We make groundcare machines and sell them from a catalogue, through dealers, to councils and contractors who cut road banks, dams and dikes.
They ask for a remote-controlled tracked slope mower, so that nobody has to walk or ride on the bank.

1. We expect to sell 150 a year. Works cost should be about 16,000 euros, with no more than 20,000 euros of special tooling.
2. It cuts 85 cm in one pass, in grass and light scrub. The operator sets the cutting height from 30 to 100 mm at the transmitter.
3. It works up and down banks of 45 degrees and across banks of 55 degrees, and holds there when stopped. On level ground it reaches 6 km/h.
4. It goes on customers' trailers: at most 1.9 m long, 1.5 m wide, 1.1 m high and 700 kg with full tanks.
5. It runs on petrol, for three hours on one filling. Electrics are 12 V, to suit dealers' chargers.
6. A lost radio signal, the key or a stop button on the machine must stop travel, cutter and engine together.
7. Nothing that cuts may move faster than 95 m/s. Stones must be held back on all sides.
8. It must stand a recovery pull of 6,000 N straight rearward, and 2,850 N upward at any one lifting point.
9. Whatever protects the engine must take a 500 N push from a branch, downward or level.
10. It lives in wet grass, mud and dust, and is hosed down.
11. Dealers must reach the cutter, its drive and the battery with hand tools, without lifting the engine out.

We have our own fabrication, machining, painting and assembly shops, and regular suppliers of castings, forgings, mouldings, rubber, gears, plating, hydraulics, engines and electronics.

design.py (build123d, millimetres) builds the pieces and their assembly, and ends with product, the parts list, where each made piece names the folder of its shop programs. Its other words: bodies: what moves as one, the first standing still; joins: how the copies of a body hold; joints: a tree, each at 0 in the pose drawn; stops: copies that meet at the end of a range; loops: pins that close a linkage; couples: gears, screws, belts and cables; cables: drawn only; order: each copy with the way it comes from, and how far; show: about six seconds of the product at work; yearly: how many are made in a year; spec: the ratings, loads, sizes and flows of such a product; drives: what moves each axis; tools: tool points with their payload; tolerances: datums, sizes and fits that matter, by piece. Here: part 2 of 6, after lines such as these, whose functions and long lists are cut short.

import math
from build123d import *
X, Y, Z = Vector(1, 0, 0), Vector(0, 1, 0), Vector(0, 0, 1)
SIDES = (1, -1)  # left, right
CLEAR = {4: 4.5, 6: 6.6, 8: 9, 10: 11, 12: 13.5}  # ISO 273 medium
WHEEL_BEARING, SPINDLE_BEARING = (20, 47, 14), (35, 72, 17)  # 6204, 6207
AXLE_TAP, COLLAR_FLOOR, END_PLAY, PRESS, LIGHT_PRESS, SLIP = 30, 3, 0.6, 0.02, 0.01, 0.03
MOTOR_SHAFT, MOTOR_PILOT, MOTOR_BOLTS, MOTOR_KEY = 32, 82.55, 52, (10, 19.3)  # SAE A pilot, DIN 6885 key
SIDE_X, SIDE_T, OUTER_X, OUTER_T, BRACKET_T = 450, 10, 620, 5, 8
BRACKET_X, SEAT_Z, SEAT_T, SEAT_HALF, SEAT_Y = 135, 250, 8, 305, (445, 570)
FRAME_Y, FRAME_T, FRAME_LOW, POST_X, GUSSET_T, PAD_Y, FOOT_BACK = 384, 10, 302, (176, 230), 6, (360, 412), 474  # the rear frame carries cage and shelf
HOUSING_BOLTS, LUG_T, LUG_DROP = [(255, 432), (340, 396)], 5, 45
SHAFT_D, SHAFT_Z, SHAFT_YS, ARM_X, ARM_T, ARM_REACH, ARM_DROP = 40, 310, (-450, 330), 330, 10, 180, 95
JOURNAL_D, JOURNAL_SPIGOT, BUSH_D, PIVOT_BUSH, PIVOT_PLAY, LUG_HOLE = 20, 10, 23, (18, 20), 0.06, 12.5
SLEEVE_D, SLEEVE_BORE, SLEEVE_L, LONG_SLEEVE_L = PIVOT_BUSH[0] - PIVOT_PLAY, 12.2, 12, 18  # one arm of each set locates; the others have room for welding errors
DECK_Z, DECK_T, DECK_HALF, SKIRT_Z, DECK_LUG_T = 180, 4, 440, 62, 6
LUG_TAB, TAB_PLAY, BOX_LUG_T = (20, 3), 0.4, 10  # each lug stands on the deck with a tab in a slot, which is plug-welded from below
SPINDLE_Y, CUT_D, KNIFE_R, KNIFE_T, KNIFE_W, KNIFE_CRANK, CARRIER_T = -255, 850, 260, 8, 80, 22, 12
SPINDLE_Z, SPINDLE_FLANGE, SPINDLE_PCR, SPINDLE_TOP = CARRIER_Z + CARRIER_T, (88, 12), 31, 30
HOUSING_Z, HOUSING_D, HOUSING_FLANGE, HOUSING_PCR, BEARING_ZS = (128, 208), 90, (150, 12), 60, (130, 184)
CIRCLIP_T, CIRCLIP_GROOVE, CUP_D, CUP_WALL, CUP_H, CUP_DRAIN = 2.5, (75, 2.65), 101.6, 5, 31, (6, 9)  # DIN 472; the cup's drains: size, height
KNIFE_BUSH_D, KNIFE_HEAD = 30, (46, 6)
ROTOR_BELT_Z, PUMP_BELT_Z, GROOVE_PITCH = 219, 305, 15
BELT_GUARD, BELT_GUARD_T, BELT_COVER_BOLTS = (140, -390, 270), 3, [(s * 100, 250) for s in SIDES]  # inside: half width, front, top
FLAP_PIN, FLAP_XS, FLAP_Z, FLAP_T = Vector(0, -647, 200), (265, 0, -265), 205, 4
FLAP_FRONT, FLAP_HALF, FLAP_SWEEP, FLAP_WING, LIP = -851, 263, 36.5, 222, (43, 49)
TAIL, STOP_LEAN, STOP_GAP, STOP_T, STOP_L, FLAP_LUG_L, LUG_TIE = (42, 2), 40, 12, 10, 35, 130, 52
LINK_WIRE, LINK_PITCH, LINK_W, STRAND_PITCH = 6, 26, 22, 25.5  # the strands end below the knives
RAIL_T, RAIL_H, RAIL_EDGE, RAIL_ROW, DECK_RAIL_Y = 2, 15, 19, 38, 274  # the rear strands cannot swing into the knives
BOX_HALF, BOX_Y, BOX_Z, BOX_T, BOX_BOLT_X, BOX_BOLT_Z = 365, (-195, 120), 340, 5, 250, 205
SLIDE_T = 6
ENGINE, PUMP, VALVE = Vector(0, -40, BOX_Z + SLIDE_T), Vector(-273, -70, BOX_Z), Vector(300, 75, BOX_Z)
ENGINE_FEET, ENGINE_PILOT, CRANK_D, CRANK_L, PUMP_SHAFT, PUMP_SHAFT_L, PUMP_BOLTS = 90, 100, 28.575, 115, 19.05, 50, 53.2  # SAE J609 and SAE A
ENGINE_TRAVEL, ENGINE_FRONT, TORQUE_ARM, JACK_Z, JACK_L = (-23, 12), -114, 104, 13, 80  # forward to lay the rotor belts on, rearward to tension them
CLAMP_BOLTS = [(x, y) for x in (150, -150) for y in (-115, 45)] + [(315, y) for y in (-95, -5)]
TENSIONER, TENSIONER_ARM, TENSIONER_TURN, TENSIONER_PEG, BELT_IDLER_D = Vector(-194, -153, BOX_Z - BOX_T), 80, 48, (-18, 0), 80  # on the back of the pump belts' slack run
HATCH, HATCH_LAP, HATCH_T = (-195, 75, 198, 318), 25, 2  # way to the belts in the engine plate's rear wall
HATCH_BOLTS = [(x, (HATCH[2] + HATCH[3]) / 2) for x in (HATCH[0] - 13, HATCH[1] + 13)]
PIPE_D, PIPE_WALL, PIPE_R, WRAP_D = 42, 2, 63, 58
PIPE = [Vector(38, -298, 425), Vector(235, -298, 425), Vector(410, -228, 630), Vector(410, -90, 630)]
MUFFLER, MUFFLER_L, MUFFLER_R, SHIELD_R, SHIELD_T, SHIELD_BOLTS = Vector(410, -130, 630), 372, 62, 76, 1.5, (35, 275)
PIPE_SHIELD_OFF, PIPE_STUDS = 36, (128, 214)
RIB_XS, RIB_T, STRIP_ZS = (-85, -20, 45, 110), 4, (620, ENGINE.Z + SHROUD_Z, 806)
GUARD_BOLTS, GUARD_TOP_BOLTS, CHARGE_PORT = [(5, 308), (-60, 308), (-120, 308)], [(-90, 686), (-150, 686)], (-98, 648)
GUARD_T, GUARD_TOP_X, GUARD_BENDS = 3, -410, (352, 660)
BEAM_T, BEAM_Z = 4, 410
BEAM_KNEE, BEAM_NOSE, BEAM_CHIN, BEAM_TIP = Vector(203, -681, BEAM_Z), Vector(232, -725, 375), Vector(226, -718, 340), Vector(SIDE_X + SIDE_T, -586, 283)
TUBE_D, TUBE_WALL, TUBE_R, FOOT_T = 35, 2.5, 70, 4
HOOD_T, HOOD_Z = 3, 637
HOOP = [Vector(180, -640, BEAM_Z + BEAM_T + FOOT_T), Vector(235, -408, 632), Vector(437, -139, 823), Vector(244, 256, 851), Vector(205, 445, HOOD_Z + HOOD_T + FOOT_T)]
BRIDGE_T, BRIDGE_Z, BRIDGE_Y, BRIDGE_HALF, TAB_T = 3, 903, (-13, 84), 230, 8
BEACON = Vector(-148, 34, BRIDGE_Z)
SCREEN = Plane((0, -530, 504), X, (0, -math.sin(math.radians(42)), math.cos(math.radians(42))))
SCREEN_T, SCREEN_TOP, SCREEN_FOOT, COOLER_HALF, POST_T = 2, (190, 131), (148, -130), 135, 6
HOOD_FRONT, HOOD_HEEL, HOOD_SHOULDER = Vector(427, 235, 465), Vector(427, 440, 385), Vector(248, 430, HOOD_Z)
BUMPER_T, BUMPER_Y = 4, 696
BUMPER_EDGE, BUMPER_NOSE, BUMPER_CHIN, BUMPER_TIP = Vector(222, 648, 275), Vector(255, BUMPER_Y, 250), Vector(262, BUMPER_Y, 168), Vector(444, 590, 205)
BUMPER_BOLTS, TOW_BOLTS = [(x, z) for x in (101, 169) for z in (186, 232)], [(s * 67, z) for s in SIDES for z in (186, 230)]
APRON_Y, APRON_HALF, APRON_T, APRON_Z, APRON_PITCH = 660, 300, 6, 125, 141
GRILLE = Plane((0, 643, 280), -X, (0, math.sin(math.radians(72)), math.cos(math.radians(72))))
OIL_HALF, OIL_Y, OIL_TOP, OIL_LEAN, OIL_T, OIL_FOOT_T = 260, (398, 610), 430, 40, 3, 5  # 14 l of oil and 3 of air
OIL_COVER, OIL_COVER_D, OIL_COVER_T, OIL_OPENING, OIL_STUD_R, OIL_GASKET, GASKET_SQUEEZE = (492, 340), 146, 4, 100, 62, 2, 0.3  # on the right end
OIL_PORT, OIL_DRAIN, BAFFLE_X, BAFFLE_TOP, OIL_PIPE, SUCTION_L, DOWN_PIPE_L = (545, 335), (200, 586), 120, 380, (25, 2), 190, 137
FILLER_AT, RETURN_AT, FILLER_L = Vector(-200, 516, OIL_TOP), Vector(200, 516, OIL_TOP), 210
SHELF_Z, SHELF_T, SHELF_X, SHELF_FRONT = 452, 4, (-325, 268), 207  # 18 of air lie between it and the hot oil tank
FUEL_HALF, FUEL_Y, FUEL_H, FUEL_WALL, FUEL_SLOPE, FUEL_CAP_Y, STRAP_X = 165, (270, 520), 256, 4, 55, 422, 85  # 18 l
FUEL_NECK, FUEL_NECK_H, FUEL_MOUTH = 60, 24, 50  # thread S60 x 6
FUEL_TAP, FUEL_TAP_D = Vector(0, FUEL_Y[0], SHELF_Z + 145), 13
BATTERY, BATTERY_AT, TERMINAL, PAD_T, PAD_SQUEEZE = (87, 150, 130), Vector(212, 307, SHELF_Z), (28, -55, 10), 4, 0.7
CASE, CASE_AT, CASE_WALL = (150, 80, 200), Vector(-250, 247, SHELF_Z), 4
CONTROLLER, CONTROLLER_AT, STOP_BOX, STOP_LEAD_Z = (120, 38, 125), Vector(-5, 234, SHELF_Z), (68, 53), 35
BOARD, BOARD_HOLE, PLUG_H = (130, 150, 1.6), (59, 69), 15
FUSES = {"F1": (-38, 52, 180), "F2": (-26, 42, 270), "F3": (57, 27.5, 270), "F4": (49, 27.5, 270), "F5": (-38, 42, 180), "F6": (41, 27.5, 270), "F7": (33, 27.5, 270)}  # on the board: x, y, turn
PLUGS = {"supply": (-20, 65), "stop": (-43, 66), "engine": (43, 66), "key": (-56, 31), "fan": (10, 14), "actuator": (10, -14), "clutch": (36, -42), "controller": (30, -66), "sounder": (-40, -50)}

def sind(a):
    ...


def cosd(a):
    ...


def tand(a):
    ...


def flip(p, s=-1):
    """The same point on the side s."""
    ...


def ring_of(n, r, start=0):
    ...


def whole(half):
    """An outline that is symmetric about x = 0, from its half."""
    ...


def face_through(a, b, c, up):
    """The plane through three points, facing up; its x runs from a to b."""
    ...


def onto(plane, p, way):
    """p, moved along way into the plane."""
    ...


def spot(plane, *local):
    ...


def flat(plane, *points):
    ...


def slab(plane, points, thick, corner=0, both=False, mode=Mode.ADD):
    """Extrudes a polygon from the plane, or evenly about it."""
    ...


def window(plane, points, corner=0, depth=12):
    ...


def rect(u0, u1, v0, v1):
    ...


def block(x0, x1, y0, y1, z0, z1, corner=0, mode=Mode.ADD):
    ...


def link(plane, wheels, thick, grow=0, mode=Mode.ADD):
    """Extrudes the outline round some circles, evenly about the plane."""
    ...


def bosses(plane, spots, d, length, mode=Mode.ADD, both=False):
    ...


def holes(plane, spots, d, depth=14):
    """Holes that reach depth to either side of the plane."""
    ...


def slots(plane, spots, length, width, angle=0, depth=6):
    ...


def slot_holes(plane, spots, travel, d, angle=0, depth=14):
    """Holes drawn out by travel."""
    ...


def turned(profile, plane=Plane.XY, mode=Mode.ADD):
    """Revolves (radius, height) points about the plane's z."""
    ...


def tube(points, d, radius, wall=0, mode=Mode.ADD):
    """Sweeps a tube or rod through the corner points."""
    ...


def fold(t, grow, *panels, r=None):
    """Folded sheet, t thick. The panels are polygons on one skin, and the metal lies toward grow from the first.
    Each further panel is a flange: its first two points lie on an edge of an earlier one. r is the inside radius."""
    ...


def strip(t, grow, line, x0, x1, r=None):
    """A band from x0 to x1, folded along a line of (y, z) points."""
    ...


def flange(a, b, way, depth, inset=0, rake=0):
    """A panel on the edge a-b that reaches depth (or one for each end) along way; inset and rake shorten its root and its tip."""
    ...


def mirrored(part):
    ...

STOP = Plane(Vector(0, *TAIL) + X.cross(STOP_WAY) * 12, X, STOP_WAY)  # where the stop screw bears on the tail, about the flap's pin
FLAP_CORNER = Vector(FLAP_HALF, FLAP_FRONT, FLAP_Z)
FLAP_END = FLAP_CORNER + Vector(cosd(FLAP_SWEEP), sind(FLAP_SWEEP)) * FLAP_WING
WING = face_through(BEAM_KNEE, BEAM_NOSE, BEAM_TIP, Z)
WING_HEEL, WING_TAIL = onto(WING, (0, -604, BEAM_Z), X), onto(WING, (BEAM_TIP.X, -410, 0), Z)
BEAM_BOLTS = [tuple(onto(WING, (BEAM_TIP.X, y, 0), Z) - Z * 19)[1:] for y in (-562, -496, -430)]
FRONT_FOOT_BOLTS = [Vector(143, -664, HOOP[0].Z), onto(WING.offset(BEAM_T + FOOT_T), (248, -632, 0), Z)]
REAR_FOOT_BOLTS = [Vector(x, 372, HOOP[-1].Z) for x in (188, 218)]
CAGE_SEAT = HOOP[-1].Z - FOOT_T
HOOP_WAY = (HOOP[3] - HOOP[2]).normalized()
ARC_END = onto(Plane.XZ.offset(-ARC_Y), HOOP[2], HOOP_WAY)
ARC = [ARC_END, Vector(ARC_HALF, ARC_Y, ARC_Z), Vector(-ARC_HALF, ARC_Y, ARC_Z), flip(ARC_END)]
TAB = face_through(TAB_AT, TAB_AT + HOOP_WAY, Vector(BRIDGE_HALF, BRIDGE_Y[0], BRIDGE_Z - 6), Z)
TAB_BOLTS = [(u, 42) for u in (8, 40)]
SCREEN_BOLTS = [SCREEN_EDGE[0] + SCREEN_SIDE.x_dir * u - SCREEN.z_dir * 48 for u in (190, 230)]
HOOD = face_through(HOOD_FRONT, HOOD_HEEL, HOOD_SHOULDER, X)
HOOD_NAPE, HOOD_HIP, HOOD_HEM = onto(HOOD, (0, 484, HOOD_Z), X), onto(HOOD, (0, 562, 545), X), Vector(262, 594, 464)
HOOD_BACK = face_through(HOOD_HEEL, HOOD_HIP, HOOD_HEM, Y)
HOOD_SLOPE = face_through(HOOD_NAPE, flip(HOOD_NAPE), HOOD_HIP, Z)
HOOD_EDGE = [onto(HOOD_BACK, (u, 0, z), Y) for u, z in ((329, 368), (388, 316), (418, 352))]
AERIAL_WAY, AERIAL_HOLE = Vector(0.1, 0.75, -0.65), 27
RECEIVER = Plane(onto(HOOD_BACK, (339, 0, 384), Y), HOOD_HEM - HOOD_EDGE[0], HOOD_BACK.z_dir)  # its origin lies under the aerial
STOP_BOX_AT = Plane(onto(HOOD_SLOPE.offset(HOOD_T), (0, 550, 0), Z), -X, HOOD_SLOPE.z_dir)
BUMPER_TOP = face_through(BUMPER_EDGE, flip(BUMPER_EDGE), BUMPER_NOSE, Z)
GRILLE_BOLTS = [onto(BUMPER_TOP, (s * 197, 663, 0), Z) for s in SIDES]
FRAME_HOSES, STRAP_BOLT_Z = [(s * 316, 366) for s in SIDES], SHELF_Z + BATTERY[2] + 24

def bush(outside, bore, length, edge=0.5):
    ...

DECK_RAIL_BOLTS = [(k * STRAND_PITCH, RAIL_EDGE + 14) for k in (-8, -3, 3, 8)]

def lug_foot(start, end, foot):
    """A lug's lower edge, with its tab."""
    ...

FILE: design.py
def make_deck_rib():
    half = FLAP_XS[0] + LONG_SLEEVE_L / 2 + DECK_LUG_T
    with BuildPart() as p:
        slab(Plane.XZ, whole([(half + 30, 0), (half + 6, 24)]), DECK_LUG_T, both=True)
    return p.part


def make_stop_block():
    with BuildPart() as p:
        block(-13, 13, -13, 13, 0, STOP_T, 2)
        holes(Plane.XY, [(0, 0)], 10)
    return p.part


def make_box_lug():  # about its bolt
    with BuildPart() as p:
        slab(Plane.XZ, [*lug_foot(-30, 30, DECK_Z - BOX_BOLT_Z), (18, 18), (-18, 18)], BOX_LUG_T, both=True)
        holes(Plane.XZ, [(0, 0)], 10)
    return p.part


def make_jack_lug():  # on the engine plate's front wall
    with BuildPart() as p:
        block(-20, 20, -60, 14, 0, 10, 4)
        holes(Plane.XY, [(0, 0)], 10)
    return p.part


def make_belt_guard():  # a wall round the spindle's pulley
    half, front, top = BELT_GUARD
    back = BOX_Y[0] - 2
    wall = [(x, front, z) for x, z in rect(-half, half, DECK_Z, top - 3)]
    side = lambda s: [(s * half, *q) for q in ((front, top - 3), (front, DECK_Z), (back, DECK_Z), (back, top), (front + 16, top), (front + 10, top - 3))]
    with BuildPart() as p:
        fold(BELT_GUARD_T, -Y, wall, side(1), side(-1))
        holes(Plane.XZ.offset(-front), BELT_COVER_BOLTS, CLEAR[8], 4)
    return p.part


def make_belt_cover():  # its tongue lies in the engine plate's window; it slides out forward
    half, front, top = BELT_GUARD
    wide, nose, back = half + BELT_GUARD_T + 2, front - BELT_GUARD_T, BOX_Y[0] - 2
    roof = [(x, y, top) for x, y in whole([(wide, nose), (wide, back), (half - 10, back), (half - 14, back + 18)])]
    with BuildPart() as p:
        fold(HATCH_T, Z, roof, flange(roof[0], roof[-1], -Z, 32))
        holes(Plane.XZ.offset(-nose), BELT_COVER_BOLTS, CLEAR[8], 4)
    return p.part


BEARING_TOPS = [z + SPINDLE_BEARING[2] for z in BEARING_ZS]


def make_spindle_housing():  # z = 0 lies on the deck. Shoulder and circlip locate the upper bearing; the lower one floats
    low, high, floor, shoulder, groove = (z - DECK_Z for z in (*HOUSING_Z, BEARING_TOPS[0] + 2, BEARING_ZS[1], BEARING_TOPS[1]))
    loose, tight, r, flange_r = (SPINDLE_BEARING[1] + PRESS) / 2, (SPINDLE_BEARING[1] - LIGHT_PRESS) / 2, HOUSING_D / 2, HOUSING_FLANGE[0] / 2
    with BuildPart() as p:
        turned([(loose + 1, low), (r - 1, low), (r, low + 1), (r, 0), (flange_r, 0), (flange_r, HOUSING_FLANGE[1]), (r, HOUSING_FLANGE[1]), (r, high), (tight + 1, high), (tight, high - 1), (tight, shoulder), (32, shoulder), (32, floor), (loose, floor), (loose, low + 1)])
        bosses(Plane.XY.offset(groove), [(0, 0)], *CIRCLIP_GROOVE, Mode.SUBTRACT)
        holes(Plane.XY, ring_of(6, HOUSING_PCR), 10)
    return p.part


SPINDLE_L, SPINDLE_KEY = ROTOR_BELT_Z + 16 - SPINDLE_Z, (8, 7, 28)
SPINDLE_KEY_Z, SPINDLE_TAP, BEARING_SPACER_D = ROTOR_BELT_Z - SPINDLE_Z - 2, 30, 44


def make_spindle():  # the lower bearing is pressed on; the upper one slides on, and the pulley clamps it
    tight, loose, top = (SPINDLE_BEARING[0] + LIGHT_PRESS) / 2, (SPINDLE_BEARING[0] - PRESS) / 2, (SPINDLE_TOP - LIGHT_PRESS) / 2
    low, step, high = (z - SPINDLE_Z for z in (BEARING_ZS[0], BEARING_TOPS[0] + 1, BEARING_TOPS[1] - 1))
    flange_r, flange_t = SPINDLE_FLANGE[0] / 2, SPINDLE_FLANGE[1]
    with BuildPart() as p:
        turned([(0, -8), (14, -8), (15, -7), (15, 0), (flange_r, 0), (flange_r, flange_t), (22, flange_t), (22, low), (tight, low), (tight, step), (loose, step + 1), (loose, high - 1), (loose - 1, high), (top, high), (top, SPINDLE_L - 1), (top - 1, SPINDLE_L), (0, SPINDLE_L)])
        holes(Plane.XY, ring_of(4, SPINDLE_PCR, 45), 12, flange_t)
        holes(Plane.XY.offset(SPINDLE_L), [(0, 0)], 12, SPINDLE_TAP)
        with BuildSketch(Plane.YZ.offset(SPINDLE_TOP / 2 - 4)):  # DIN 6885 keyway
            with Locations((0, SPINDLE_KEY_Z)):
                SlotOverall(SPINDLE_KEY[2], SPINDLE_KEY[0], rotation=90)
        extrude(amount=8, mode=Mode.SUBTRACT)
    return p.part


def make_bearing_spacer():
    return bush(BEARING_SPACER_D, SPINDLE_BEARING[0] + 0.3, BEARING_ZS[1] - BEARING_TOPS[0])


def make_wrap_cup():  # along x; it turns with the carrier round the housing's nose, and keeps wire and grass off the bearing
    with BuildPart() as p:
        turned(rect(CUP_D / 2 - CUP_WALL, CUP_D / 2, 0, CUP_H), Plane.YZ)
        holes(Plane.XY, [(CUP_DRAIN[1], 0)], CUP_DRAIN[0], CUP_D)
    return p.part


def make_knife_carrier():
    with BuildPart() as p:
        link(Plane.XY.offset(CARRIER_T / 2), [(KNIFE_R, 0, 42), (0, 0.01, 70), (-KNIFE_R, 0, 42), (0, -0.01, 70)], CARRIER_T)
        holes(Plane.XY, [(0, 0)], 30.3)
        holes(Plane.XY, ring_of(4, SPINDLE_PCR, 45), CLEAR[12])
        holes(Plane.XY, ring_of(2, KNIFE_R), 22)
    return p.part


KNIFE_L, KNIFE_EDGE, KNIFE_BEVEL, CUT_LAND = math.sqrt((CUT_D / 2) ** 2 - (KNIFE_W / 2) ** 2) - KNIFE_R, 98, 40, 0.5


def knife_blank():  # about its pivot
    half, crank = KNIFE_W / 2, (38, 86)
    band = lambda x0, z0, x1, z1: [(x0, -half, z0), (x0, half, z0), (x1, half, z1), (x1, -half, z1)]
    root = [(crank[0], -half, KNIFE_CRANK), (crank[0], half, KNIFE_CRANK), *((x, y, KNIFE_CRANK) for x, y in ((-16, half), (-38, 18), (-38, -18), (-16, -half)))]
    with BuildPart() as p:
        fold(KNIFE_T, Z, root, band(crank[0], KNIFE_CRANK, crank[1], 0), band(crank[1], 0, KNIFE_L, 0), r=3 * KNIFE_T)
        holes(Plane.XY.offset(KNIFE_CRANK), [(0, 0)], KNIFE_BUSH_D + 0.5, KNIFE_T)
    return p.part


def make_knife():  # both edges are ground, so that it suits a rotor that turns either way
    half, rise = KNIFE_W / 2, CUT_LAND + 20 * tand(KNIFE_BEVEL)
    with BuildPart() as p:
        add(knife_blank())
        for s in SIDES:
            slab(Plane.YZ.offset(KNIFE_EDGE), [(s * half, CUT_LAND), (s * half, rise), (s * (half - 20), rise)], KNIFE_L, mode=Mode.SUBTRACT)
    return p.part


KNIFE_BUSH_L = KNIFE_T + 0.5


def make_knife_bush():  # z = 0 bears on the carrier
    r, head = KNIFE_BUSH_D / 2, KNIFE_HEAD[0] / 2
    with BuildPart() as p:
        turned([(6.5, CARRIER_T - 0.5), (10.2, CARRIER_T - 0.5), (10.95, CARRIER_T - 1.3), (10.95, 0), (r, 0), (r, -KNIFE_BUSH_L), (head, -KNIFE_BUSH_L), (head, -KNIFE_BUSH_L - KNIFE_HEAD[1]), (6.5, -KNIFE_BUSH_L - KNIFE_HEAD[1])])
    return p.part


# ---------------------------------------------------------------- front flap

def strands(count):
    """Where the strands hang in a rail: (along, back from its front), the second row staggered."""
    return [((k - (count - row - 1) / 2) * STRAND_PITCH, RAIL_EDGE + row * RAIL_ROW) for row in (0, 1) for k in range(count - row)]


RAIL_W = 2 * RAIL_EDGE + RAIL_ROW
FRONT_RAIL, WING_RAIL = (FLAP_HALF - 2, 20, (-8.5, -3.5, 3.5, 8.5)), (FLAP_WING / 2 - 2, 8, (-1.5, 1.5, 3))  # half length, strands, bolts
RAIL_AT = Pos(0, FLAP_FRONT + 1, FLAP_Z)
WING_RAIL_AT = [Pos(flip((FLAP_CORNER + FLAP_END) / 2, s)) * Rot(0, 0, s * FLAP_SWEEP) * Pos(0, 1, 0) for s in SIDES]
EAR_X, EAR_Y, SIDE_RAIL_W, SIDE_RAIL_HALF = 446, (-700, -640), 48, 27
SIDE_RAIL_AT = [Pos(s * (EAR_X - 1), EAR_Y[0] + 1 + SIDE_RAIL_HALF, FLAP_Z) * Rot(0, 0, 90 * s) for s in SIDES]
SIDE_STRANDS = strands(2)[:2]
RAIL_BOLTS = [RAIL_AT * Pos(k * STRAND_PITCH, RAIL_W / 2, 0) for k in FRONT_RAIL[2]]
EAR_BOLTS = [at * Pos(s * k * STRAND_PITCH, RAIL_W / 2, 0) for s, at in zip(SIDES, WING_RAIL_AT) for k in WING_RAIL[2]] + [at * Pos(u, SIDE_RAIL_W - 10, 0) for at in SIDE_RAIL_AT for u in (-12, 12)]


def make_flap_plate():  # its underside is z = 0
    corner, end = FLAP_CORNER - Z * FLAP_Z, FLAP_END - Z * FLAP_Z
    lean = Vector(0, -LIP[0], LIP[1])
    main = whole([corner, end, (EAR_X, EAR_Y[0], 0), (EAR_X, EAR_Y[1], 0), (392, EAR_Y[1], 0), (365, -690, 0)])
    mitre, along = LIP[0] * tand(FLAP_SWEEP / 2) - 2, (end - corner).normalized()
    lip = [corner - X * 2, flip(corner) + X * 2, flip(corner) - X * mitre + lean, corner + X * mitre + lean]
    turned_lean = lean.rotate(Axis.Z, FLAP_SWEEP)
    wing = lambda s: [flip(q, s) for q in (corner + along * 2, end - along * 3, end - along * 3 + turned_lean.normalized() * 24, corner - along * mitre + turned_lean)]
    with BuildPart() as p:
        fold(FLAP_T, Z, main, lip, wing(1), wing(-1))
        holes(Plane.XY, [tuple(at.position)[:2] for at in EAR_BOLTS], CLEAR[6], FLAP_T)
    return p.part


def make_flap_arm():  # about the pin; its tail meets the stop screw when shut and the deck when open
    seat = FLAP_Z + FLAP_T - FLAP_PIN.Z
    with BuildPart() as p:
        slab(Plane.YZ, [(-150, seat), (-38, seat), (-14, -12), (0, -17), (12, -13), TAIL, tuple(spot(STOP, 0, -20))[1:], (0, 20), (-55, 32), (-150, seat + 5)], ARM_T, both=True)
        holes(Plane.YZ, [(0, 0)], PIVOT_BUSH[1])
    return p.part


def chain_rail(half, width, mitre, spots, bolts=()):
    """A channel that hangs under z = 0; the chains' top links stand in its slots."""
    floor = [(half, 0, -RAIL_H), (half - mitre, width, -RAIL_H), (mitre - half, width, -RAIL_H), (-half, 0, -RAIL_H)]
    with BuildPart() as p:
        fold(RAIL_T, Z, floor, flange(floor[3], floor[0], Z, RAIL_H, 1.5), flange(floor[1], floor[2], Z, RAIL_H))
        slots(Plane.XY.offset(-RAIL_H), spots, LINK_W + 2, LINK_WIRE + 1.5, 90)
        if bolts:
            holes(Plane.XY.offset(-RAIL_H), bolts, CLEAR[6], RAIL_T)
    return p.part


def make_front_rail():
    return chain_rail(FRONT_RAIL[0], RAIL_W, RAIL_W * tand(FLAP_SWEEP / 2), strands(FRONT_RAIL[1]), [(k * STRAND_PITCH, RAIL_W / 2) for k in FRONT_RAIL[2]])


def make_wing_rail():
    return chain_rail(WING_RAIL[0], RAIL_W, RAIL_W * tand(FLAP_SWEEP / 2), strands(WING_RAIL[1]))


def make_side_rail():
    return chain_rail(SIDE_RAIL_HALF, SIDE_RAIL_W, 10, SIDE_STRANDS)


DECK_STRANDS = strands(FRONT_RAIL[1])[:FRONT_RAIL[1]]


def make_deck_rail():
    return chain_rail(FRONT_RAIL[0], SIDE_RAIL_W, 0, DECK_STRANDS, DECK_RAIL_BOLTS)


ROD_HALVES = {"long": 253, "inner": 240, "wing": 98, "short": 85, "side": 21}


def chain_rod(half):
    with BuildPart() as p:
        bosses(Plane.YZ, [(0, 0)], LINK_WIRE, half, both=True)
    return p.part


def make_long_chain_rod():
    return chain_rod(ROD_HALVES["long"])


def make_inner_chain_rod():
    return chain_rod(ROD_HALVES["inner"])


def make_wing_chain_rod():
    return chain_rod(ROD_HALVES["wing"])


def make_side_chain_rod():
    return chain_rod(ROD_HALVES["side"])


def make_short_chain_rod():
    return chain_rod(ROD_HALVES["short"])


# ---------------------------------------------------------------- engine plate, exhaust and guards

ENGINE_BOLTS = [(a * ENGINE_FEET, b * ENGINE_FEET) for a in SIDES for b in SIDES]
TRAVEL, TRAVEL_MID = ENGINE_TRAVEL[1] - ENGINE_TRAVEL[0], sum(ENGINE_TRAVEL) / 2


def make_engine_slide():  # about the crankshaft; z = 0 lies on the engine plate, to which bolts clamp it from above
    plate = [(x, y, 0) for x, y in ((345, -90), (345, 75), (210, 75), (170, 135), (-170, 135), (-170, -118), (170, -118), (210, -90))]
    with BuildPart() as p:
        fold(SLIDE_T, Z, plate, flange(plate[0], plate[1], Z, 36, rake=8), r=1.25 * SLIDE_T)
        holes(Plane.XY, [(0, 0)], ENGINE_PILOT + 0.5)
        holes(Plane.XY, ENGINE_BOLTS, CLEAR[10])
        holes(Plane.XY, [(0, TORQUE_ARM)], TORQUE_PIN_D + 0.3)
        slot_holes(Plane.XY, [(x, y - ENGINE.Y - TRAVEL_MID) for x, y in CLAMP_BOLTS], TRAVEL, CLEAR[10], 90)
    return p.part


def make_engine_plate():
    (front, back), half = BOX_Y, BOX_HALF
    top, drop = [(x, y, BOX_Z) for x, y in rect(-half, half, front, back)], BOX_Z - DECK_Z
    plan, rear = Plane.XY.offset(BOX_Z), Plane.XZ.offset(-back)
    with BuildPart() as p:
        fold(BOX_T, -Z, top, *(flange(a, b, -Z, drop, 12.5) for a, b in zip(top, top[1:] + top[:1])), r=1.5 * BOX_T)
        window(Plane.XZ.offset(-front), rect(-BELT_GUARD[0], BELT_GUARD[0], DECK_Z - 20, BELT_GUARD[2] + HATCH_T + 0.5), 8)
        window(rear, rect(*HATCH), 12)
        holes(rear, HATCH_BOLTS, CLEAR[8])
        holes(rear, [CLUTCH_LEAD], 16)
        for y in BOX_Y:
            holes(Plane.XZ.offset(-y), [(s * BOX_BOLT_X, BOX_BOLT_Z) for s in SIDES], CLEAR[10])
        holes(Plane.YZ.offset(-half), GUARD_BOLTS, CLEAR[8])
        for spots, d in (([(0, 0)], 60), (ENGINE_BOLTS, 25), ([(0, TORQUE_ARM)], TORQUE_PIN_D + 4)):  # room for what hangs under the engine's slide
            slot_holes(plan, [(x, ENGINE.Y + y + TRAVEL_MID) for x, y in spots], TRAVEL, d, 90)
        holes(plan, CLAMP_BOLTS, CLEAR[10])
        holes(plan, [tuple(TENSIONER)[:2]], CLEAR[10])
        holes(plan, [tuple(TENSIONER + TENSIONER_PEG)[:2]], CLEAR[6])
        holes(plan, [tuple(PUMP)[:2]], MOTOR_PILOT + 0.45)
        holes(plan, [(PUMP.X, PUMP.Y + s * PUMP_BOLTS) for s in SIDES], CLEAR[10])
        holes(plan, [(VALVE.X + s * 22, VALVE.Y) for s in SIDES], CLEAR[8])
    return p.part


def make_belt_hatch():  # y is the height above the floor
    with BuildPart() as p:
        block(HATCH[0] - HATCH_LAP, HATCH[1] + HATCH_LAP, HATCH[2] - 8, HATCH[3] + 8, 0, HATCH_T, 6)
        holes(Plane.XY, HATCH_BOLTS, CLEAR[8])
    return p.part


TORQUE_PIN_AT, TORQUE_PIN_D, TORQUE_PIN_L, TORQUE_PIN_TAP, CLUTCH_LEAD = ENGINE + Y * TORQUE_ARM - Z, 16, 62, 20, (130, 272)


def make_torque_pin():  # keeps the clutch's coil from turning
    with BuildPart() as p:
        bosses(Plane.YZ, [(0, 0)], TORQUE_PIN_D, TORQUE_PIN_L)
        holes(Plane.YZ.offset(TORQUE_PIN_L), [(0, 0)], 8, TORQUE_PIN_TAP)
    return p.part


def make_exhaust_pipe():
    with BuildPart() as p:
        tube(PIPE, PIPE_D, PIPE_R, PIPE_WALL)
    return p.part


def exhaust_oval(thick, bore):
    with BuildPart() as p:
        link(Plane.XY.offset(thick / 2), [(34, 0, 12), (0, 0.01, 30), (-34, 0, 12), (0, -0.01, 30)], thick)
        holes(Plane.XY, [(0, 0)], bore)
        holes(Plane.XY, ring_of(2, 34), CLEAR[8])
    return p.part


def make_exhaust_flange():
    return exhaust_oval(8, PIPE_D + 0.3)


def make_pipe_shield():  # along x over the pipe's axis
    off, half, (u0, u1) = PIPE_SHIELD_OFF + SHIELD_T, 20, (40, 290)
    top = [(u0, -half, off), (u1, -half, off), (u1, half, off), (u0, half, off)]
    side = lambda s: Plane((0, s * half, off), X, (0, s * sind(55), cosd(55)))
    with BuildPart() as p:
        fold(SHIELD_T, -Z, top, *([spot(side(s), u, s * v) for u, v in ((u0, 0), (u1 - 3, 0), (u1 - 3, 46), (u0, 46))] for s in SIDES), flange(top[1], top[2], (1, 0, -0.45), 42, 4, 3))
        holes(Plane.XY.offset(off), [(u, 0) for u in PIPE_STUDS], CLEAR[6], 3)
        for s in SIDES:
            slots(side(s), [((u0 + u1) / 2, s * v) for v in (15, 31)], 185, 7, depth=3)
    return p.part


FACET = 36
SHIELD_FACETS = [-54 + FACET * k for k in range(7)]


def facet(angle, r):
    """A plane that touches the muffler's shield at this angle; the muffler's axis is +y."""
    way = Vector(cosd(angle), 0, sind(angle))
    return Plane(way * r, Y, way)


def make_muffler_shield():
    half = SHIELD_R * tand(FACET / 2)
    with BuildPart() as p:
        fold(SHIELD_T, X, *([spot(facet(a, SHIELD_R), u, v) for u, v in ((-6, -half), (MUFFLER_L, -half), (MUFFLER_L, half), (-6, half))] for a in SHIELD_FACETS))
        for a in SHIELD_FACETS:
            if abs(a) == 54:
                holes(facet(a, SHIELD_R), [(u, 0) for u in SHIELD_BOLTS], CLEAR[6], 3)
            else:
                slots(facet(a, SHIELD_R), [(u, v) for u in (90, 275) for v in (-10, 10)], 135, 7, depth=3)
    return p.part


ARM_Y, ARM_Z, ENGINE_PAD, MUFFLER_ARM_T = (-40, 20), MUFFLER.Z - MUFFLER_R - 8, 135, 6
ARM_BOLTS = ([(y, ARM_Z - 34) for y in (-25, 5)], [(MUFFLER.X, y) for y in (-25, 5)])


def make_muffler_arm():  # its holes are wide enough for the bent pipe's tolerance
    top = [(x, y, ARM_Z) for x, y in rect(ENGINE_PAD, MUFFLER.X + 16, ARM_Y[0] - 10, ARM_Y[1] + 10)]
    with BuildPart() as p:
        fold(MUFFLER_ARM_T, -Z, top, flange(top[3], top[0], -Z, 52), *(flange((ENGINE_PAD + 30, y, ARM_Z), (MUFFLER.X + 16, y, ARM_Z), -Z, (46, 38)) for y in (ARM_Y[0] - 10, ARM_Y[1] + 10)), r=1.25 * MUFFLER_ARM_T)
        holes(Plane.YZ.offset(ENGINE_PAD), ARM_BOLTS[0], CLEAR[10])
        holes(Plane.XY.offset(ARM_Z), ARM_BOLTS[1], CLEAR[10])
    return p.part


STRIP_FRONTS = (-416, -408, -324)


def rib(outline, notches):
    with BuildPart() as p:
        slab(Plane.YZ, outline, RIB_T, both=True)
        for y, z in list(zip(STRIP_FRONTS, STRIP_ZS))[:notches]:
            window(Plane.YZ, rect(y, y + 50, z - 0.1, z + RIB_T + 0.1))
    return p.part


def make_tall_rib():
    return rib([(-268, 828), (-320, 826), (-428, 724), (-440, 657), (-425, 603), (-405, 603), (-402, 684), (-352, 752), (-322, 792)], 3)


def make_short_rib():
    return rib([(-298, 781), (-334, 777), (-430, 716), (-442, 654), (-423, 597), (-404, 597), (-396, 699)], 2)


def make_low_strip():
    with BuildPart() as p:
        block(RIB_XS[0] - 12, RIB_XS[3] + 12, 0, 20, 0, RIB_T, 3)
    return p.part


def make_top_strip():
    with BuildPart() as p:
        block(RIB_XS[0] - 12, RIB_XS[2] + 12, 0, 20, 0, RIB_T, 3)
    return p.part


BRUSH_BOLTS = [(s * x, y) for s in SIDES for x, y in ((105, -245), (130, -220))]


def make_guard_bow():
    front = STRIP_FRONTS[1]
    with BuildPart() as p:
        slab(Plane.XY, whole([(125, front), (135, -300), (148, -212), (124, -200), (86, -240), (92, -350), (70, front + 30)]), RIB_T, 4)
        holes(Plane.XY, BRUSH_BOLTS, CLEAR[6])
    return p.part


def make_pump_guard():  # leans outward between its foot and its head
    (low, high), x = GUARD_BENDS, -BOX_HALF
    lean = face_through(Vector(x, 0, low), Vector(x, 1, low), Vector(GUARD_TOP_X, 0, high), -X)
    leaning = lambda *points: [onto(lean, (0, *q), X) for q in points]
    side = leaning((-142, low), (-211, 628), (-192, 647), (-186, high), (-130, high), (-122, 626), (20, 410), (22, low))
    foot = [(x, *q) for q in ((-142, low), (22, low), (22, 292), (-140, 292))]
    head = [(GUARD_TOP_X, *q) for q in ((-186, high), (-130, high), (-126, 672), (-74, 672), (-72, 699), (-168, 699))]
    front, long = face_through(side[0], side[1], Vector(-322, -286, 580), -Y), (side[1] - side[0]).length
    inward = math.copysign(1, front.y_dir.X)
    with BuildPart() as p:
        fold(GUARD_T, -X, side, foot, head, [spot(front, u, v * inward) for u, v in ((10, 0), (long, 0), (257, 56), (250, 112), (16, 112))])
        holes(Plane.YZ.offset(x), GUARD_BOLTS, CLEAR[8])
        holes(Plane.YZ.offset(GUARD_TOP_X), GUARD_TOP_BOLTS, CLEAR[8])
        for (y0, z0), (y1, z1) in (((-131, 606), (-171, 586)), ((-99, 566), (-158, 531)), ((-71, 516), (-142, 472)), ((-45, 462), (-126, 410))):
            window(lean, flat(lean, *leaning((y0, z0), (y1, z1), (y1 + 6, z1 - 25), (y0 + 14, z0 - 21))), 2, 4)
        for u in (218, 159, 100):
            window(front, [(u + du, v * inward) for du, v in ((0, 18), (-13, 94), (-36, 94), (-23, 18))], 2, 4)
    return p.part


# ---------------------------------------------------------------- front beam, screen and cage

def socket(plane, at, way, thick, play):
    """The square-cut hole through which a slanted cage tube passes; at lies on the plate's top, which is parallel to the plane."""
    rise = abs(way.dot(plane.z_dir))
    run = (way - plane.z_dir * way.dot(plane.z_dir)).normalized()
    lead = thick * math.sqrt(1 - rise ** 2) / rise
    r = TUBE_D / 2 + play
    with BuildSketch(Plane(at, run, plane.z_dir)) as s:
        with Locations((0, 0), (-lead, 0)):
            Ellipse(r / rise, r)
        Polygon(*rect(-lead, 0, -r, r), align=None)
    extrude(s.sketch, 3 * thick, both=True, mode=Mode.SUBTRACT)


def tube_relief(at, way):
    """Room under a foot plate for the end of the tube."""
    link(Plane(at, (way.X, way.Y, 0), Z), [(-10, 0, TUBE_D / 2 + 2.5), (5, 0, TUBE_D / 2 + 2.5)], 6 * FOOT_T, mode=Mode.SUBTRACT)


FRONT_LEG, REAR_LEG = (HOOP[1] - HOOP[0]).normalized(), (HOOP[3] - HOOP[4]).normalized()
HOOP_PATH = [HOOP[0] - FRONT_LEG * 22, *HOOP[1:4], HOOP[4] - REAR_LEG * 19]


def make_beam_centre():
    span = lambda a, b: [a, flip(a), flip(b), b]
    shelf = [BEAM_KNEE, flip(BEAM_KNEE), *whole([WING_HEEL, (150, WING_HEEL.Y, BEAM_Z), (150, -642, BEAM_Z)])[::-1]]
    with BuildPart() as p:
        fold(BEAM_T, Z, span(BEAM_KNEE, BEAM_NOSE), span(BEAM_NOSE, BEAM_CHIN), shelf)
        for s in SIDES:
            tube_relief(flip(HOOP[0], s), flip(FRONT_LEG, s))
        holes(Plane.XY.offset(BEAM_Z), [tuple(flip(FRONT_FOOT_BOLTS[0], s))[:2] for s in SIDES], CLEAR[8], 5)
    return p.part


def make_left_beam_wing():
    top = [BEAM_KNEE, BEAM_NOSE, BEAM_TIP, WING_TAIL, onto(WING, (275, -585, 0), Z), WING_HEEL]
    face = face_through(BEAM_NOSE, BEAM_TIP, BEAM_CHIN, -Y)
    with BuildPart() as p:
        fold(BEAM_T, Z, top, [BEAM_NOSE, BEAM_TIP - face.x_dir * 8, onto(face, (BEAM_TIP.X - 9, 0, BEAM_TIP.Z - 26), Y), BEAM_CHIN], flange(BEAM_TIP, WING_TAIL, -Z, 32, 4))
        holes(Plane.YZ.offset(BEAM_TIP.X), BEAM_BOLTS, CLEAR[8], 5)
        holes(WING, flat(WING, FRONT_FOOT_BOLTS[1]), CLEAR[8])
    return p.part


def make_right_beam_wing():
    return mirrored(make_left_beam_wing())


def make_left_front_foot():
    z, under = HOOP[0].Z - FOOT_T, WING.offset(BEAM_T)
    crease = [onto(under, (0, y, z), X) for y in (-680, -606)]
    with BuildPart() as p:
        fold(FOOT_T, Z, [*crease, (154, -606, z), (154, -648, z), (128, -648, z), (128, -680, z)], [*crease, onto(under, (268, -618, 0), Z), onto(under, (256, -652, 0), Z)])
        socket(Plane.XY, HOOP[0], FRONT_LEG, FOOT_T, 0.15)
        holes(Plane.XY.offset(z), [tuple(FRONT_FOOT_BOLTS[0])[:2]], CLEAR[8])
        holes(under, flat(under, FRONT_FOOT_BOLTS[1]), CLEAR[8])
    return p.part


def make_right_front_foot():
    return mirrored(make_left_front_foot())


def make_left_rear_foot():
    plan = Plane.XY.offset(CAGE_SEAT)
    with BuildPart() as p:
        slab(plan, rect(*POST_X, PAD_Y[0], FOOT_BACK + 4), FOOT_T, 6)
        socket(Plane.XY, HOOP[4], REAR_LEG, FOOT_T, 0.15)
        holes(plan, flat(plan, *REAR_FOOT_BOLTS), CLEAR[8])
    return p.part


def make_right_rear_foot():
    return mirrored(make_left_rear_foot())


def make_left_hoop():
    with BuildPart() as p:
        tube(HOOP_PATH, TUBE_D, TUBE_R, TUBE_WALL)
    return p.part


def make_right_hoop():
    return mirrored(make_left_hoop())


ARC_PATH = [ARC[0] + (ARC[1] - ARC[0]).normalized() * 12, ARC[1], ARC[2], ARC[3] + (ARC[2] - ARC[3]).normalized() * 12]


def make_rear_hoop():  # its ends are notched to the side hoops
    with BuildPart() as p:
        tube(ARC_PATH, TUBE_D, TUBE_R, TUBE_WALL)
        for s in SIDES:
            holes(Plane(flip(ARC_END, s), z_dir=flip(HOOP_WAY, s)), [(0, 0)], TUBE_D + 0.2, 40)
    return p.part


def make_bridge_tab():  # y = 0 is the hoop's axis
    with BuildPart() as p:
        slab(Plane.XY, [(-28, TUBE_D / 2), (54, TUBE_D / 2), (58, 56), (2, 56)], TAB_T, both=True)
        holes(Plane.XY, TAB_BOLTS, 8)
    return p.part

def make_top_bridge():
    leg = TAB.offset(TAB_T / 2 + BRIDGE_T)
    front, back = (onto(leg, (0, y, BRIDGE_Z), X) for y in BRIDGE_Y)
    toe, heel = spot(leg, -52, 24), spot(leg, 50, 24)
    lean = Vector(0, -0.45, -1).normalized()
    brow = flange(front, flip(front), lean, 26, 5)
    brow[3:3] = [Vector(BEACON.X + u, front.Y, BRIDGE_Z) + lean * v for u, v in ((-56, 26), (-22, 34), (22, 34), (56, 26))]  # deeper under the beacon
    with BuildPart() as p:
        fold(BRIDGE_T, -Z, whole([front, back]), brow, *([flip(q, s) for q in (front, back, heel, toe)] for s in SIDES),
             *(flange(flip(front, s), flip(toe, s), flip(-leg.z_dir - leg.x_dir * 0.45, s), (26, 18), 8, 6) for s in SIDES))
        for s in SIDES:
            for q in TAB_BOLTS:
                holes(Plane(flip(spot(leg, *q), s), z_dir=flip(leg.z_dir, s)), [(0, 0)], CLEAR[8], 4)
        holes(Plane.XY.offset(BRIDGE_Z), [(BEACON.X + s * 35, BEACON.Y) for s in SIDES], CLEAR[6])
        holes(Plane.XY.offset(BRIDGE_Z), [tuple(BEACON)[:2]], 14)
    return p.part


def make_front_screen():  # its face is z = 0
    foot, top = Vector(SCREEN_FOOT), Vector(SCREEN_TOP)
    along = (top - foot).normalized()
    cheek = lambda s: [flip(q, s) for q in (foot, top, top - Z * 30, top - along * 22 - Z * 68, foot + along * 165 - Z * 68, foot + along * 75 - Z * 26, foot - Z * 14)]
    with BuildPart() as p:
        fold(SCREEN_T, -Z, whole([foot, top]), cheek(1), cheek(-1))
        window(Plane.XY, rect(-124, 124, -117, 117), 3)
        for s in SIDES:
            for v, wide in ((46, 32), (-30, 20), (-96, 10)):
                window(Plane.XY, [(s * 134, v), (s * (128 + wide), v + 14), (s * (135 + wide), v + 58), (s * 134, v + 46)], 1.5, 3)
            for q in SCREEN_BOLTS:
                holes(Plane(SCREEN.to_local_coords(flip(q, s)), z_dir=flip(along.cross(Z), s)), [(0, 0)], CLEAR[6], 4)
    return p.part


# ---------------------------------------------------------------- rear housing, bumper and tanks

STOP_BOX_BOLTS = [(s * 24, -6) for s in SIDES]


def make_housing_centre():  # a cover only: it draws off rearward past the cage
    notch = [onto(HOOD_SLOPE, (*q, 0), Z) for q in ((148, FUEL_Y[1] + 7), (164, 549), (258, 549), (238, 512))]  # leaves the fuel tank, oil filler and oil filter open
    edge = onto(Plane.XZ.offset(-notch[-1].Y), HOOD_HIP, HOOD_NAPE - HOOD_HIP)
    with BuildPart() as p:
        fold(HOOD_T, Z, whole([*notch, edge, HOOD_HIP]), [HOOD_HIP, flip(HOOD_HIP), flip(HOOD_HEM), HOOD_HEM])
        holes(STOP_BOX_AT, STOP_BOX_BOLTS, CLEAR[6], 4)
    return p.part


def housing_wing():
    x = HOOD_FRONT.X
    foot = [HOOD_FRONT, HOOD_HEEL, (x, 430, 366), (x, 320, 378), (x, 222, 412)]
    back = [HOOD_HEEL, HOOD_HIP, HOOD_HEM, *HOOD_EDGE]
    back[0] = HOOD_HEEL + HOOD_BACK.x_dir * 10
    with BuildPart() as p:
        fold(HOOD_T, X, [HOOD_FRONT, HOOD_HEEL, HOOD_HIP, HOOD_NAPE, HOOD_SHOULDER], foot, back, flange(HOOD_FRONT, HOOD_SHOULDER, -HOOD.z_dir, (50, 30), 14))
        holes(Plane.YZ.offset(x), HOUSING_BOLTS, CLEAR[8], 4)
    return p.part


def make_left_housing_wing():
    with BuildPart() as p:
        add(housing_wing())
        holes(RECEIVER, [(0, 0)], AERIAL_HOLE, 4)
    return p.part


def make_right_housing_wing():
    return mirrored(housing_wing())


HANGER_BOLTS = [(s * x, 680) for s in SIDES for x in (212, 42)]


def make_bumper_centre():
    span = lambda a, b: [a, flip(a), flip(b), b]
    back = Plane.XZ.offset(-BUMPER_Y)
    with BuildPart() as p:
        fold(BUMPER_T, Y, span(BUMPER_NOSE, BUMPER_CHIN), span(BUMPER_NOSE, BUMPER_EDGE), flange(BUMPER_CHIN, flip(BUMPER_CHIN), -Y, 40, 8, 20))
        holes(back, [(s * x, z) for s in SIDES for x, z in BUMPER_BOLTS], CLEAR[8], 5)
        holes(back, TOW_BOLTS, CLEAR[10], 5)
        holes(BUMPER_TOP, flat(BUMPER_TOP, *GRILLE_BOLTS), CLEAR[8])
        holes(Plane.XY.offset(BUMPER_CHIN.Z), HANGER_BOLTS, CLEAR[8], 5)
    return p.part


def make_left_bumper_wing():
    top = face_through(BUMPER_NOSE, BUMPER_TIP, BUMPER_EDGE, Z)
    face = face_through(BUMPER_NOSE, BUMPER_TIP, BUMPER_CHIN, Y)
    with BuildPart() as p:
        fold(BUMPER_T, Y, [BUMPER_NOSE, BUMPER_TIP, onto(face, (BUMPER_TIP.X, 0, 100), Y), BUMPER_CHIN], [BUMPER_NOSE, BUMPER_TIP, *(onto(top, (u, v, 0), Z) for u, v in ((430, 557), (408, 548), (405, 520), (392, 506))), BUMPER_EDGE])
    return p.part


def make_right_bumper_wing():
    return mirrored(make_left_bumper_wing())


def make_tow_plate():  # lies on z = 0; y is the height above the floor
    with BuildPart() as p:
        slab(Plane.XY, whole([(70, 170), (92, 184), (92, 232), (70, 246)]), 8, 4)
        holes(Plane.XY, TOW_BOLTS, CLEAR[10])
    return p.part


def make_tow_eye():
    with BuildPart() as p:
        slab(Plane.XY, whole([(54, 0), (54, 8), (22, 52)]), 12, both=True)
        holes(Plane.XY, [(0, 24)], 30)
    return p.part


APRON_BOLTS = [(k * APRON_PITCH, APRON_Z) for k in range(-2, 3)]


def make_flap_hanger():
    top = BUMPER_CHIN.Z - BUMPER_T
    face = [(x, APRON_Y - 4, z) for x, z in whole([(APRON_HALF, APRON_Z - 16), (APRON_HALF, APRON_Z + 14), (230, top)])]
    with BuildPart() as p:
        fold(4, Y, face, flange(face[2], face[3], Y, 36))
        holes(Plane.XZ.offset(-APRON_Y), APRON_BOLTS, CLEAR[8])
        holes(Plane.XY.offset(top), HANGER_BOLTS, CLEAR[8], 5)
    return p.part


def make_rear_flap():
    with BuildPart() as p:
        block(-APRON_HALF, APRON_HALF, 3, APRON_Z + 14, 0, APRON_T, 3)
        holes(Plane.XY, APRON_BOLTS, CLEAR[8])
    return p.part


def make_clamp_strip():
    with BuildPart() as p:
        block(-APRON_HALF + 2, APRON_HALF - 2, APRON_Z - 14, APRON_Z + 14, 0, 3, 4)
        holes(Plane.XY, APRON_BOLTS, CLEAR[8])
    return p.part


def make_rear_grille():
    under = BUMPER_TOP
    low = GRILLE.to_local_coords(onto(under, GRILLE.origin, GRILLE.y_dir)).Y
    sill, brow, heel, ear = 21, 176, (210, low), (230, 181)
    face = [spot(GRILLE, *q) for q in whole([(174, sill), (178, low), heel, ear, (217, 200), (181, 200), (168, brow)])]
    wings = [flange(spot(GRILLE, s * heel[0], low), spot(GRILLE, s * ear[0], ear[1]), GRILLE.x_dir * s * 0.5 - GRILLE.z_dir, (30, 26), 7, 28) for s in SIDES]
    feet = [[spot(GRILLE, s * 178, low), spot(GRILLE, s * heel[0], low), onto(under, (-s * 214, 680, 0), Z), onto(under, (-s * 181, 680, 0), Z)] for s in SIDES]
    lips = [flange(spot(GRILLE, -156, v), spot(GRILLE, 156, v), GRILLE.y_dir * up * 0.5 - GRILLE.z_dir, 13) for v, up in ((sill, -1), (brow, 1))]
    with BuildPart() as p:
        fold(2, -Y, face, *wings, *feet, *lips)
        window(GRILLE, [(-102, 149), (0, 108), (102, 149)], 2, 3)
        for s in SIDES:
            window(GRILLE, [(s * 191, 146), (s * 101, 114), (s * 151, 54)], 2, 3)
            window(GRILLE, [(s * 106, 52), (s * 65, 101), (s * 28, 88), (s * 19, 52)], 2, 3)
        holes(under, flat(under, *GRILLE_BOLTS), CLEAR[8], 3)
    return p.part


OIL_RIM = OIL_TOP - OIL_T
OIL_SECTION = [(OIL_Y[0], OIL_RIM), (OIL_Y[0], SEAT_Z), (OIL_Y[1], SEAT_Z), (OIL_Y[1] - OIL_LEAN, OIL_RIM)]
OIL_BORE = OIL_PIPE[0] - 2 * OIL_PIPE[1]
FOOT_BOLTS = [(27, v) for v in (-38, 38)]
SEAT_BOLTS = [(s * (OIL_HALF + OIL_T + u), sum(SEAT_Y) / 2 + v) for s in SIDES for u, v in FOOT_BOLTS]


def make_oil_tank_shell():  # the tank is welded all round, tested at 1 bar and flushed; it is coated outside only
    with BuildPart() as p:
        strip(OIL_T, Y, OIL_SECTION, -OIL_HALF, OIL_HALF)
        holes(Plane.XY.offset(SEAT_Z), [OIL_DRAIN], OIL_BORE, OIL_T)
    return p.part


def oil_tank_end(port, d):
    with BuildPart() as p:
        slab(Plane.YZ, OIL_SECTION, OIL_T, both=True)
        holes(Plane.YZ, [port], d)
    return p.part


def make_left_tank_end():
    return oil_tank_end(OIL_PORT, OIL_BORE)


def make_right_tank_end():  # with the opening for cleaning
    return oil_tank_end(OIL_COVER, OIL_OPENING)


def make_oil_tank_lid():
    with BuildPart() as p:
        block(-OIL_HALF - OIL_T, OIL_HALF + OIL_T, OIL_Y[0], OIL_SECTION[-1][0], OIL_RIM, OIL_TOP, 1)
        holes(Plane.XY.offset(OIL_TOP), [tuple(FILLER_AT)[:2]], FILLER_BORE)
        holes(Plane.XY.offset(OIL_TOP), [tuple(RETURN_AT)[:2]], OIL_BORE)
    return p.part


def make_tank_baffle():  # parts the return from the suction; its cut corners let the oil through
    lean = OIL_LEAN / (OIL_RIM - SEAT_Z)
    front, floor, back = OIL_Y[0] + OIL_T, SEAT_Z + OIL_T, lambda z: (OIL_Y[1] - OIL_T * math.hypot(1, lean) - lean * (z - SEAT_Z), z)
    with BuildPart() as p:
        slab(Plane.YZ, [(front, BAFFLE_TOP), (front, floor + 32), (front + 32, floor), (OIL_Y[1] - 40, floor), back(floor + 32), back(BAFFLE_TOP)], OIL_T, both=True)
    return p.part


def make_tank_foot():  # x = 0 lies on the tank's end
    with BuildPart() as p:
        slab(Plane.XY, [(0, -60), (40, -52), (40, 52), (0, 60)], OIL_FOOT_T)
        holes(Plane.XY, FOOT_BOLTS, CLEAR[8])
    return p.part


def cover_disc(thick, bore):
    with BuildPart() as p:
        turned(rect(bore / 2, OIL_COVER_D / 2, 0, thick))
        holes(Plane.XY, ring_of(6, OIL_STUD_R), CLEAR[6])
    return p.part


def make_tank_cover():  # suction pipe and strainer come out with it
    return cover_disc(OIL_COVER_T, OIL_BORE)


def make_cover_gasket():
    return cover_disc(OIL_GASKET, OIL_OPENING)


def oil_pipe(length):
    with BuildPart() as p:
        turned(rect(OIL_BORE / 2, OIL_PIPE[0] / 2, 0, length), Plane.YZ)
    return p.part


def make_suction_pipe():  # draws from the tank's middle, which stays under oil on any slope
    return oil_pipe(SUCTION_L)


def make_down_pipe():  # returns the oil under its level
    return oil_pipe(DOWN_PIPE_L)


FILLER_BORE, FUEL_MID, STRAP_T, STRAP_FOOT, STUD_L = 35, sum(FUEL_Y) / 2, 1.5, 25, 18
STUDS = [(s * STRAP_X, FUEL_MID + v * ((FUEL_Y[1] - FUEL_Y[0]) / 2 + STRAP_FOOT - 10)) for s in SIDES for v in SIDES]
SHELF_BOLTS = [(at.X + s * 40, at.Y + v) for at, v in ((CONTROLLER_AT, 0), (CASE_AT, 10)) for s in SIDES]
BATTERY_FRONT = BATTERY_AT.Y - BATTERY[1] / 2 - 0.1
STRAP_BOLT = (BATTERY_AT.X, BATTERY_FRONT - STRAP_FOOT + 10)


def make_shelf():  # welded to the rear frame; its tongue carries the fuel tank clear of the oil tank
    plan, (right, left), neck, back = Plane.XY.offset(SHELF_Z), SHELF_X, POST_X[0] - 1, FUEL_Y[1] + STRAP_FOOT + 2
    tongue = whole([(neck, FRAME_Y), (neck, 470), (FUEL_HALF - 5, 485), (FUEL_HALF - 5, back - 20), (FUEL_HALF - 25, back)])
    outline = [(x, y, SHELF_Z) for x, y in ((left, SHELF_FRONT), (left, FRAME_Y), *tongue, (right, FRAME_Y), (right, SHELF_FRONT))]
    with BuildPart() as p:
        fold(SHELF_T, -Z, outline, flange(outline[0], outline[1], -Z, (26, 56)), flange(outline[-1], outline[-2], -Z, (26, 56)))
        holes(plan, [*SHELF_BOLTS, STRAP_BOLT], CLEAR[6])
        holes(plan, STUDS, 6.2)
    return p.part


def fuel_body(inset):
    """The tank's outside, or the room inside it; z = 0 lies on the shelf."""
    x, y, top, cut = FUEL_HALF - inset, (FUEL_Y[1] - FUEL_Y[0]) / 2 - inset, FUEL_H - inset, FUEL_SLOPE - inset * (2 - math.sqrt(2))
    gable = lambda u: whole([(u, inset), (u, top - cut), (u - cut, top)])
    with BuildPart() as p:
        slab(Plane.YZ, gable(y), 2 * x, both=True)
        slab(Plane.XZ, gable(x), 2 * y + 2, both=True, mode=Mode.INTERSECT)
        fillet(p.edges(), 14 - inset)
    return p.part


FUEL_OUTLET, FUEL_INLET = FUEL_TAP - (0, FUEL_MID, SHELF_Z), Vector(0, FUEL_CAP_Y - FUEL_MID, FUEL_H)


def make_fuel_tank():
    with BuildPart() as p:
        add(fuel_body(0))
        add(fuel_body(FUEL_WALL), mode=Mode.SUBTRACT)
        holes(Plane(FUEL_INLET), [(0, 0)], FUEL_MOUTH, FUEL_WALL + 1)
        holes(Plane(FUEL_OUTLET, z_dir=Y), [(0, 0)], FUEL_TAP_D, 5)
    return p.part


def make_tank_strap():
    half = (FUEL_Y[1] - FUEL_Y[0]) / 2
    line = whole([(half + STRAP_FOOT, 0), (half, 0), (half, FUEL_H - FUEL_SLOPE), (half - FUEL_SLOPE, FUEL_H)])
    with BuildPart() as p:
        strip(STRAP_T, Z, line, -12, 12, r=4)
        holes(Plane.XY, [(0, y - FUEL_MID) for _, y in STUDS[:2]], CLEAR[6], 2)
    return p.part


def make_battery_strap():  # from the shelf over the battery to the rear frame's post
    top = SHELF_Z + BATTERY[2] + PAD_T - PAD_SQUEEZE
    with BuildPart() as p:
        strip(STRAP_T, Z, [(BATTERY_FRONT - STRAP_FOOT, SHELF_Z), (BATTERY_FRONT, SHELF_Z), (BATTERY_FRONT, top), (FRAME_Y, top), (FRAME_Y, STRAP_BOLT_Z + 10)], -12, 12, r=4)
        holes(Plane.XY.offset(SHELF_Z), [(0, STRAP_BOLT[1])], CLEAR[6], 2)
        slot_holes(Plane.XZ.offset(-FRAME_Y), [(0, STRAP_BOLT_Z)], 2, CLEAR[6], 90, 2)
    return p.part


def make_shelf_stop():  # keeps fuel tank and battery from sliding sideways
    with BuildPart() as p:
        slab(Plane.YZ, whole([(20, 0), (15, 22)]), BRACKET_T, both=True)
    return p.part


def make_relay_board():
    with BuildPart() as p:
        block(-BOARD[0] / 2, BOARD[0] / 2, -BOARD[1] / 2, BOARD[1] / 2, 0, BOARD[2], 3)
        holes(Plane.XY, [(a * BOARD_HOLE[0], b * BOARD_HOLE[1]) for a in SIDES for b in SIDES], 4.3)
        holes(Plane.XY, [Vector(x, y) + Vector(6.4, -1.25).rotate(Axis.Z, turn) for x, y, turn in FUSES.values()], 2.4)  # pegs of the fuse holders
        holes(Plane.XY, [Vector(PLUGS["actuator"]) + (s * 6.17, -3.18) for s in SIDES], 3)  # pegs of the actuator's socket
    return p.part


# ---------------------------------------------------------------- bought: standard parts

FLANGE_BOLT = {6: (10, 14.2, 6.6), 8: (13, 18, 8.1), 10: (15, 22.3, 9.2), 12: (16, 26, 11.5)}  # DIN 6921: flats, flange, head
LOCK_NUT = {6: (10, 5.2, 7), 8: (13, 6.8, 9.2), 10: (16, 8.4, 11.4), 12: (18, 10.8, 14.4)}  # ISO 7040: flats, hexagon, height


def hexagon(flats, z0, z1):
    slab(Plane.XY.offset(z0), ring_of(6, flats / 2 / cosd(30)), z1 - z0)


def shank(d, length):
    turned([(0, 0), (d / 2, 0), (d / 2, 0.6 - length), (d / 2 - 0.6, -length), (0, -length)])


def flange_bolt(d, length):
    flats, rim, head = FLANGE_BOLT[d]
    with BuildPart() as p:
        turned([(0, 0), (rim / 2, 0), (rim / 2, 0.14 * d), (flats / 2 - 0.2, 0.3 * d), (0, 0.3 * d)])
        hexagon(flats, 0.1 * d, head)
        shank(d, length)
    return p.part


def hex_bolt(d, length, flats, head):
    with BuildPart() as p:
        hexagon(flats, 0, head)
        shank(d, length)
    return p.part
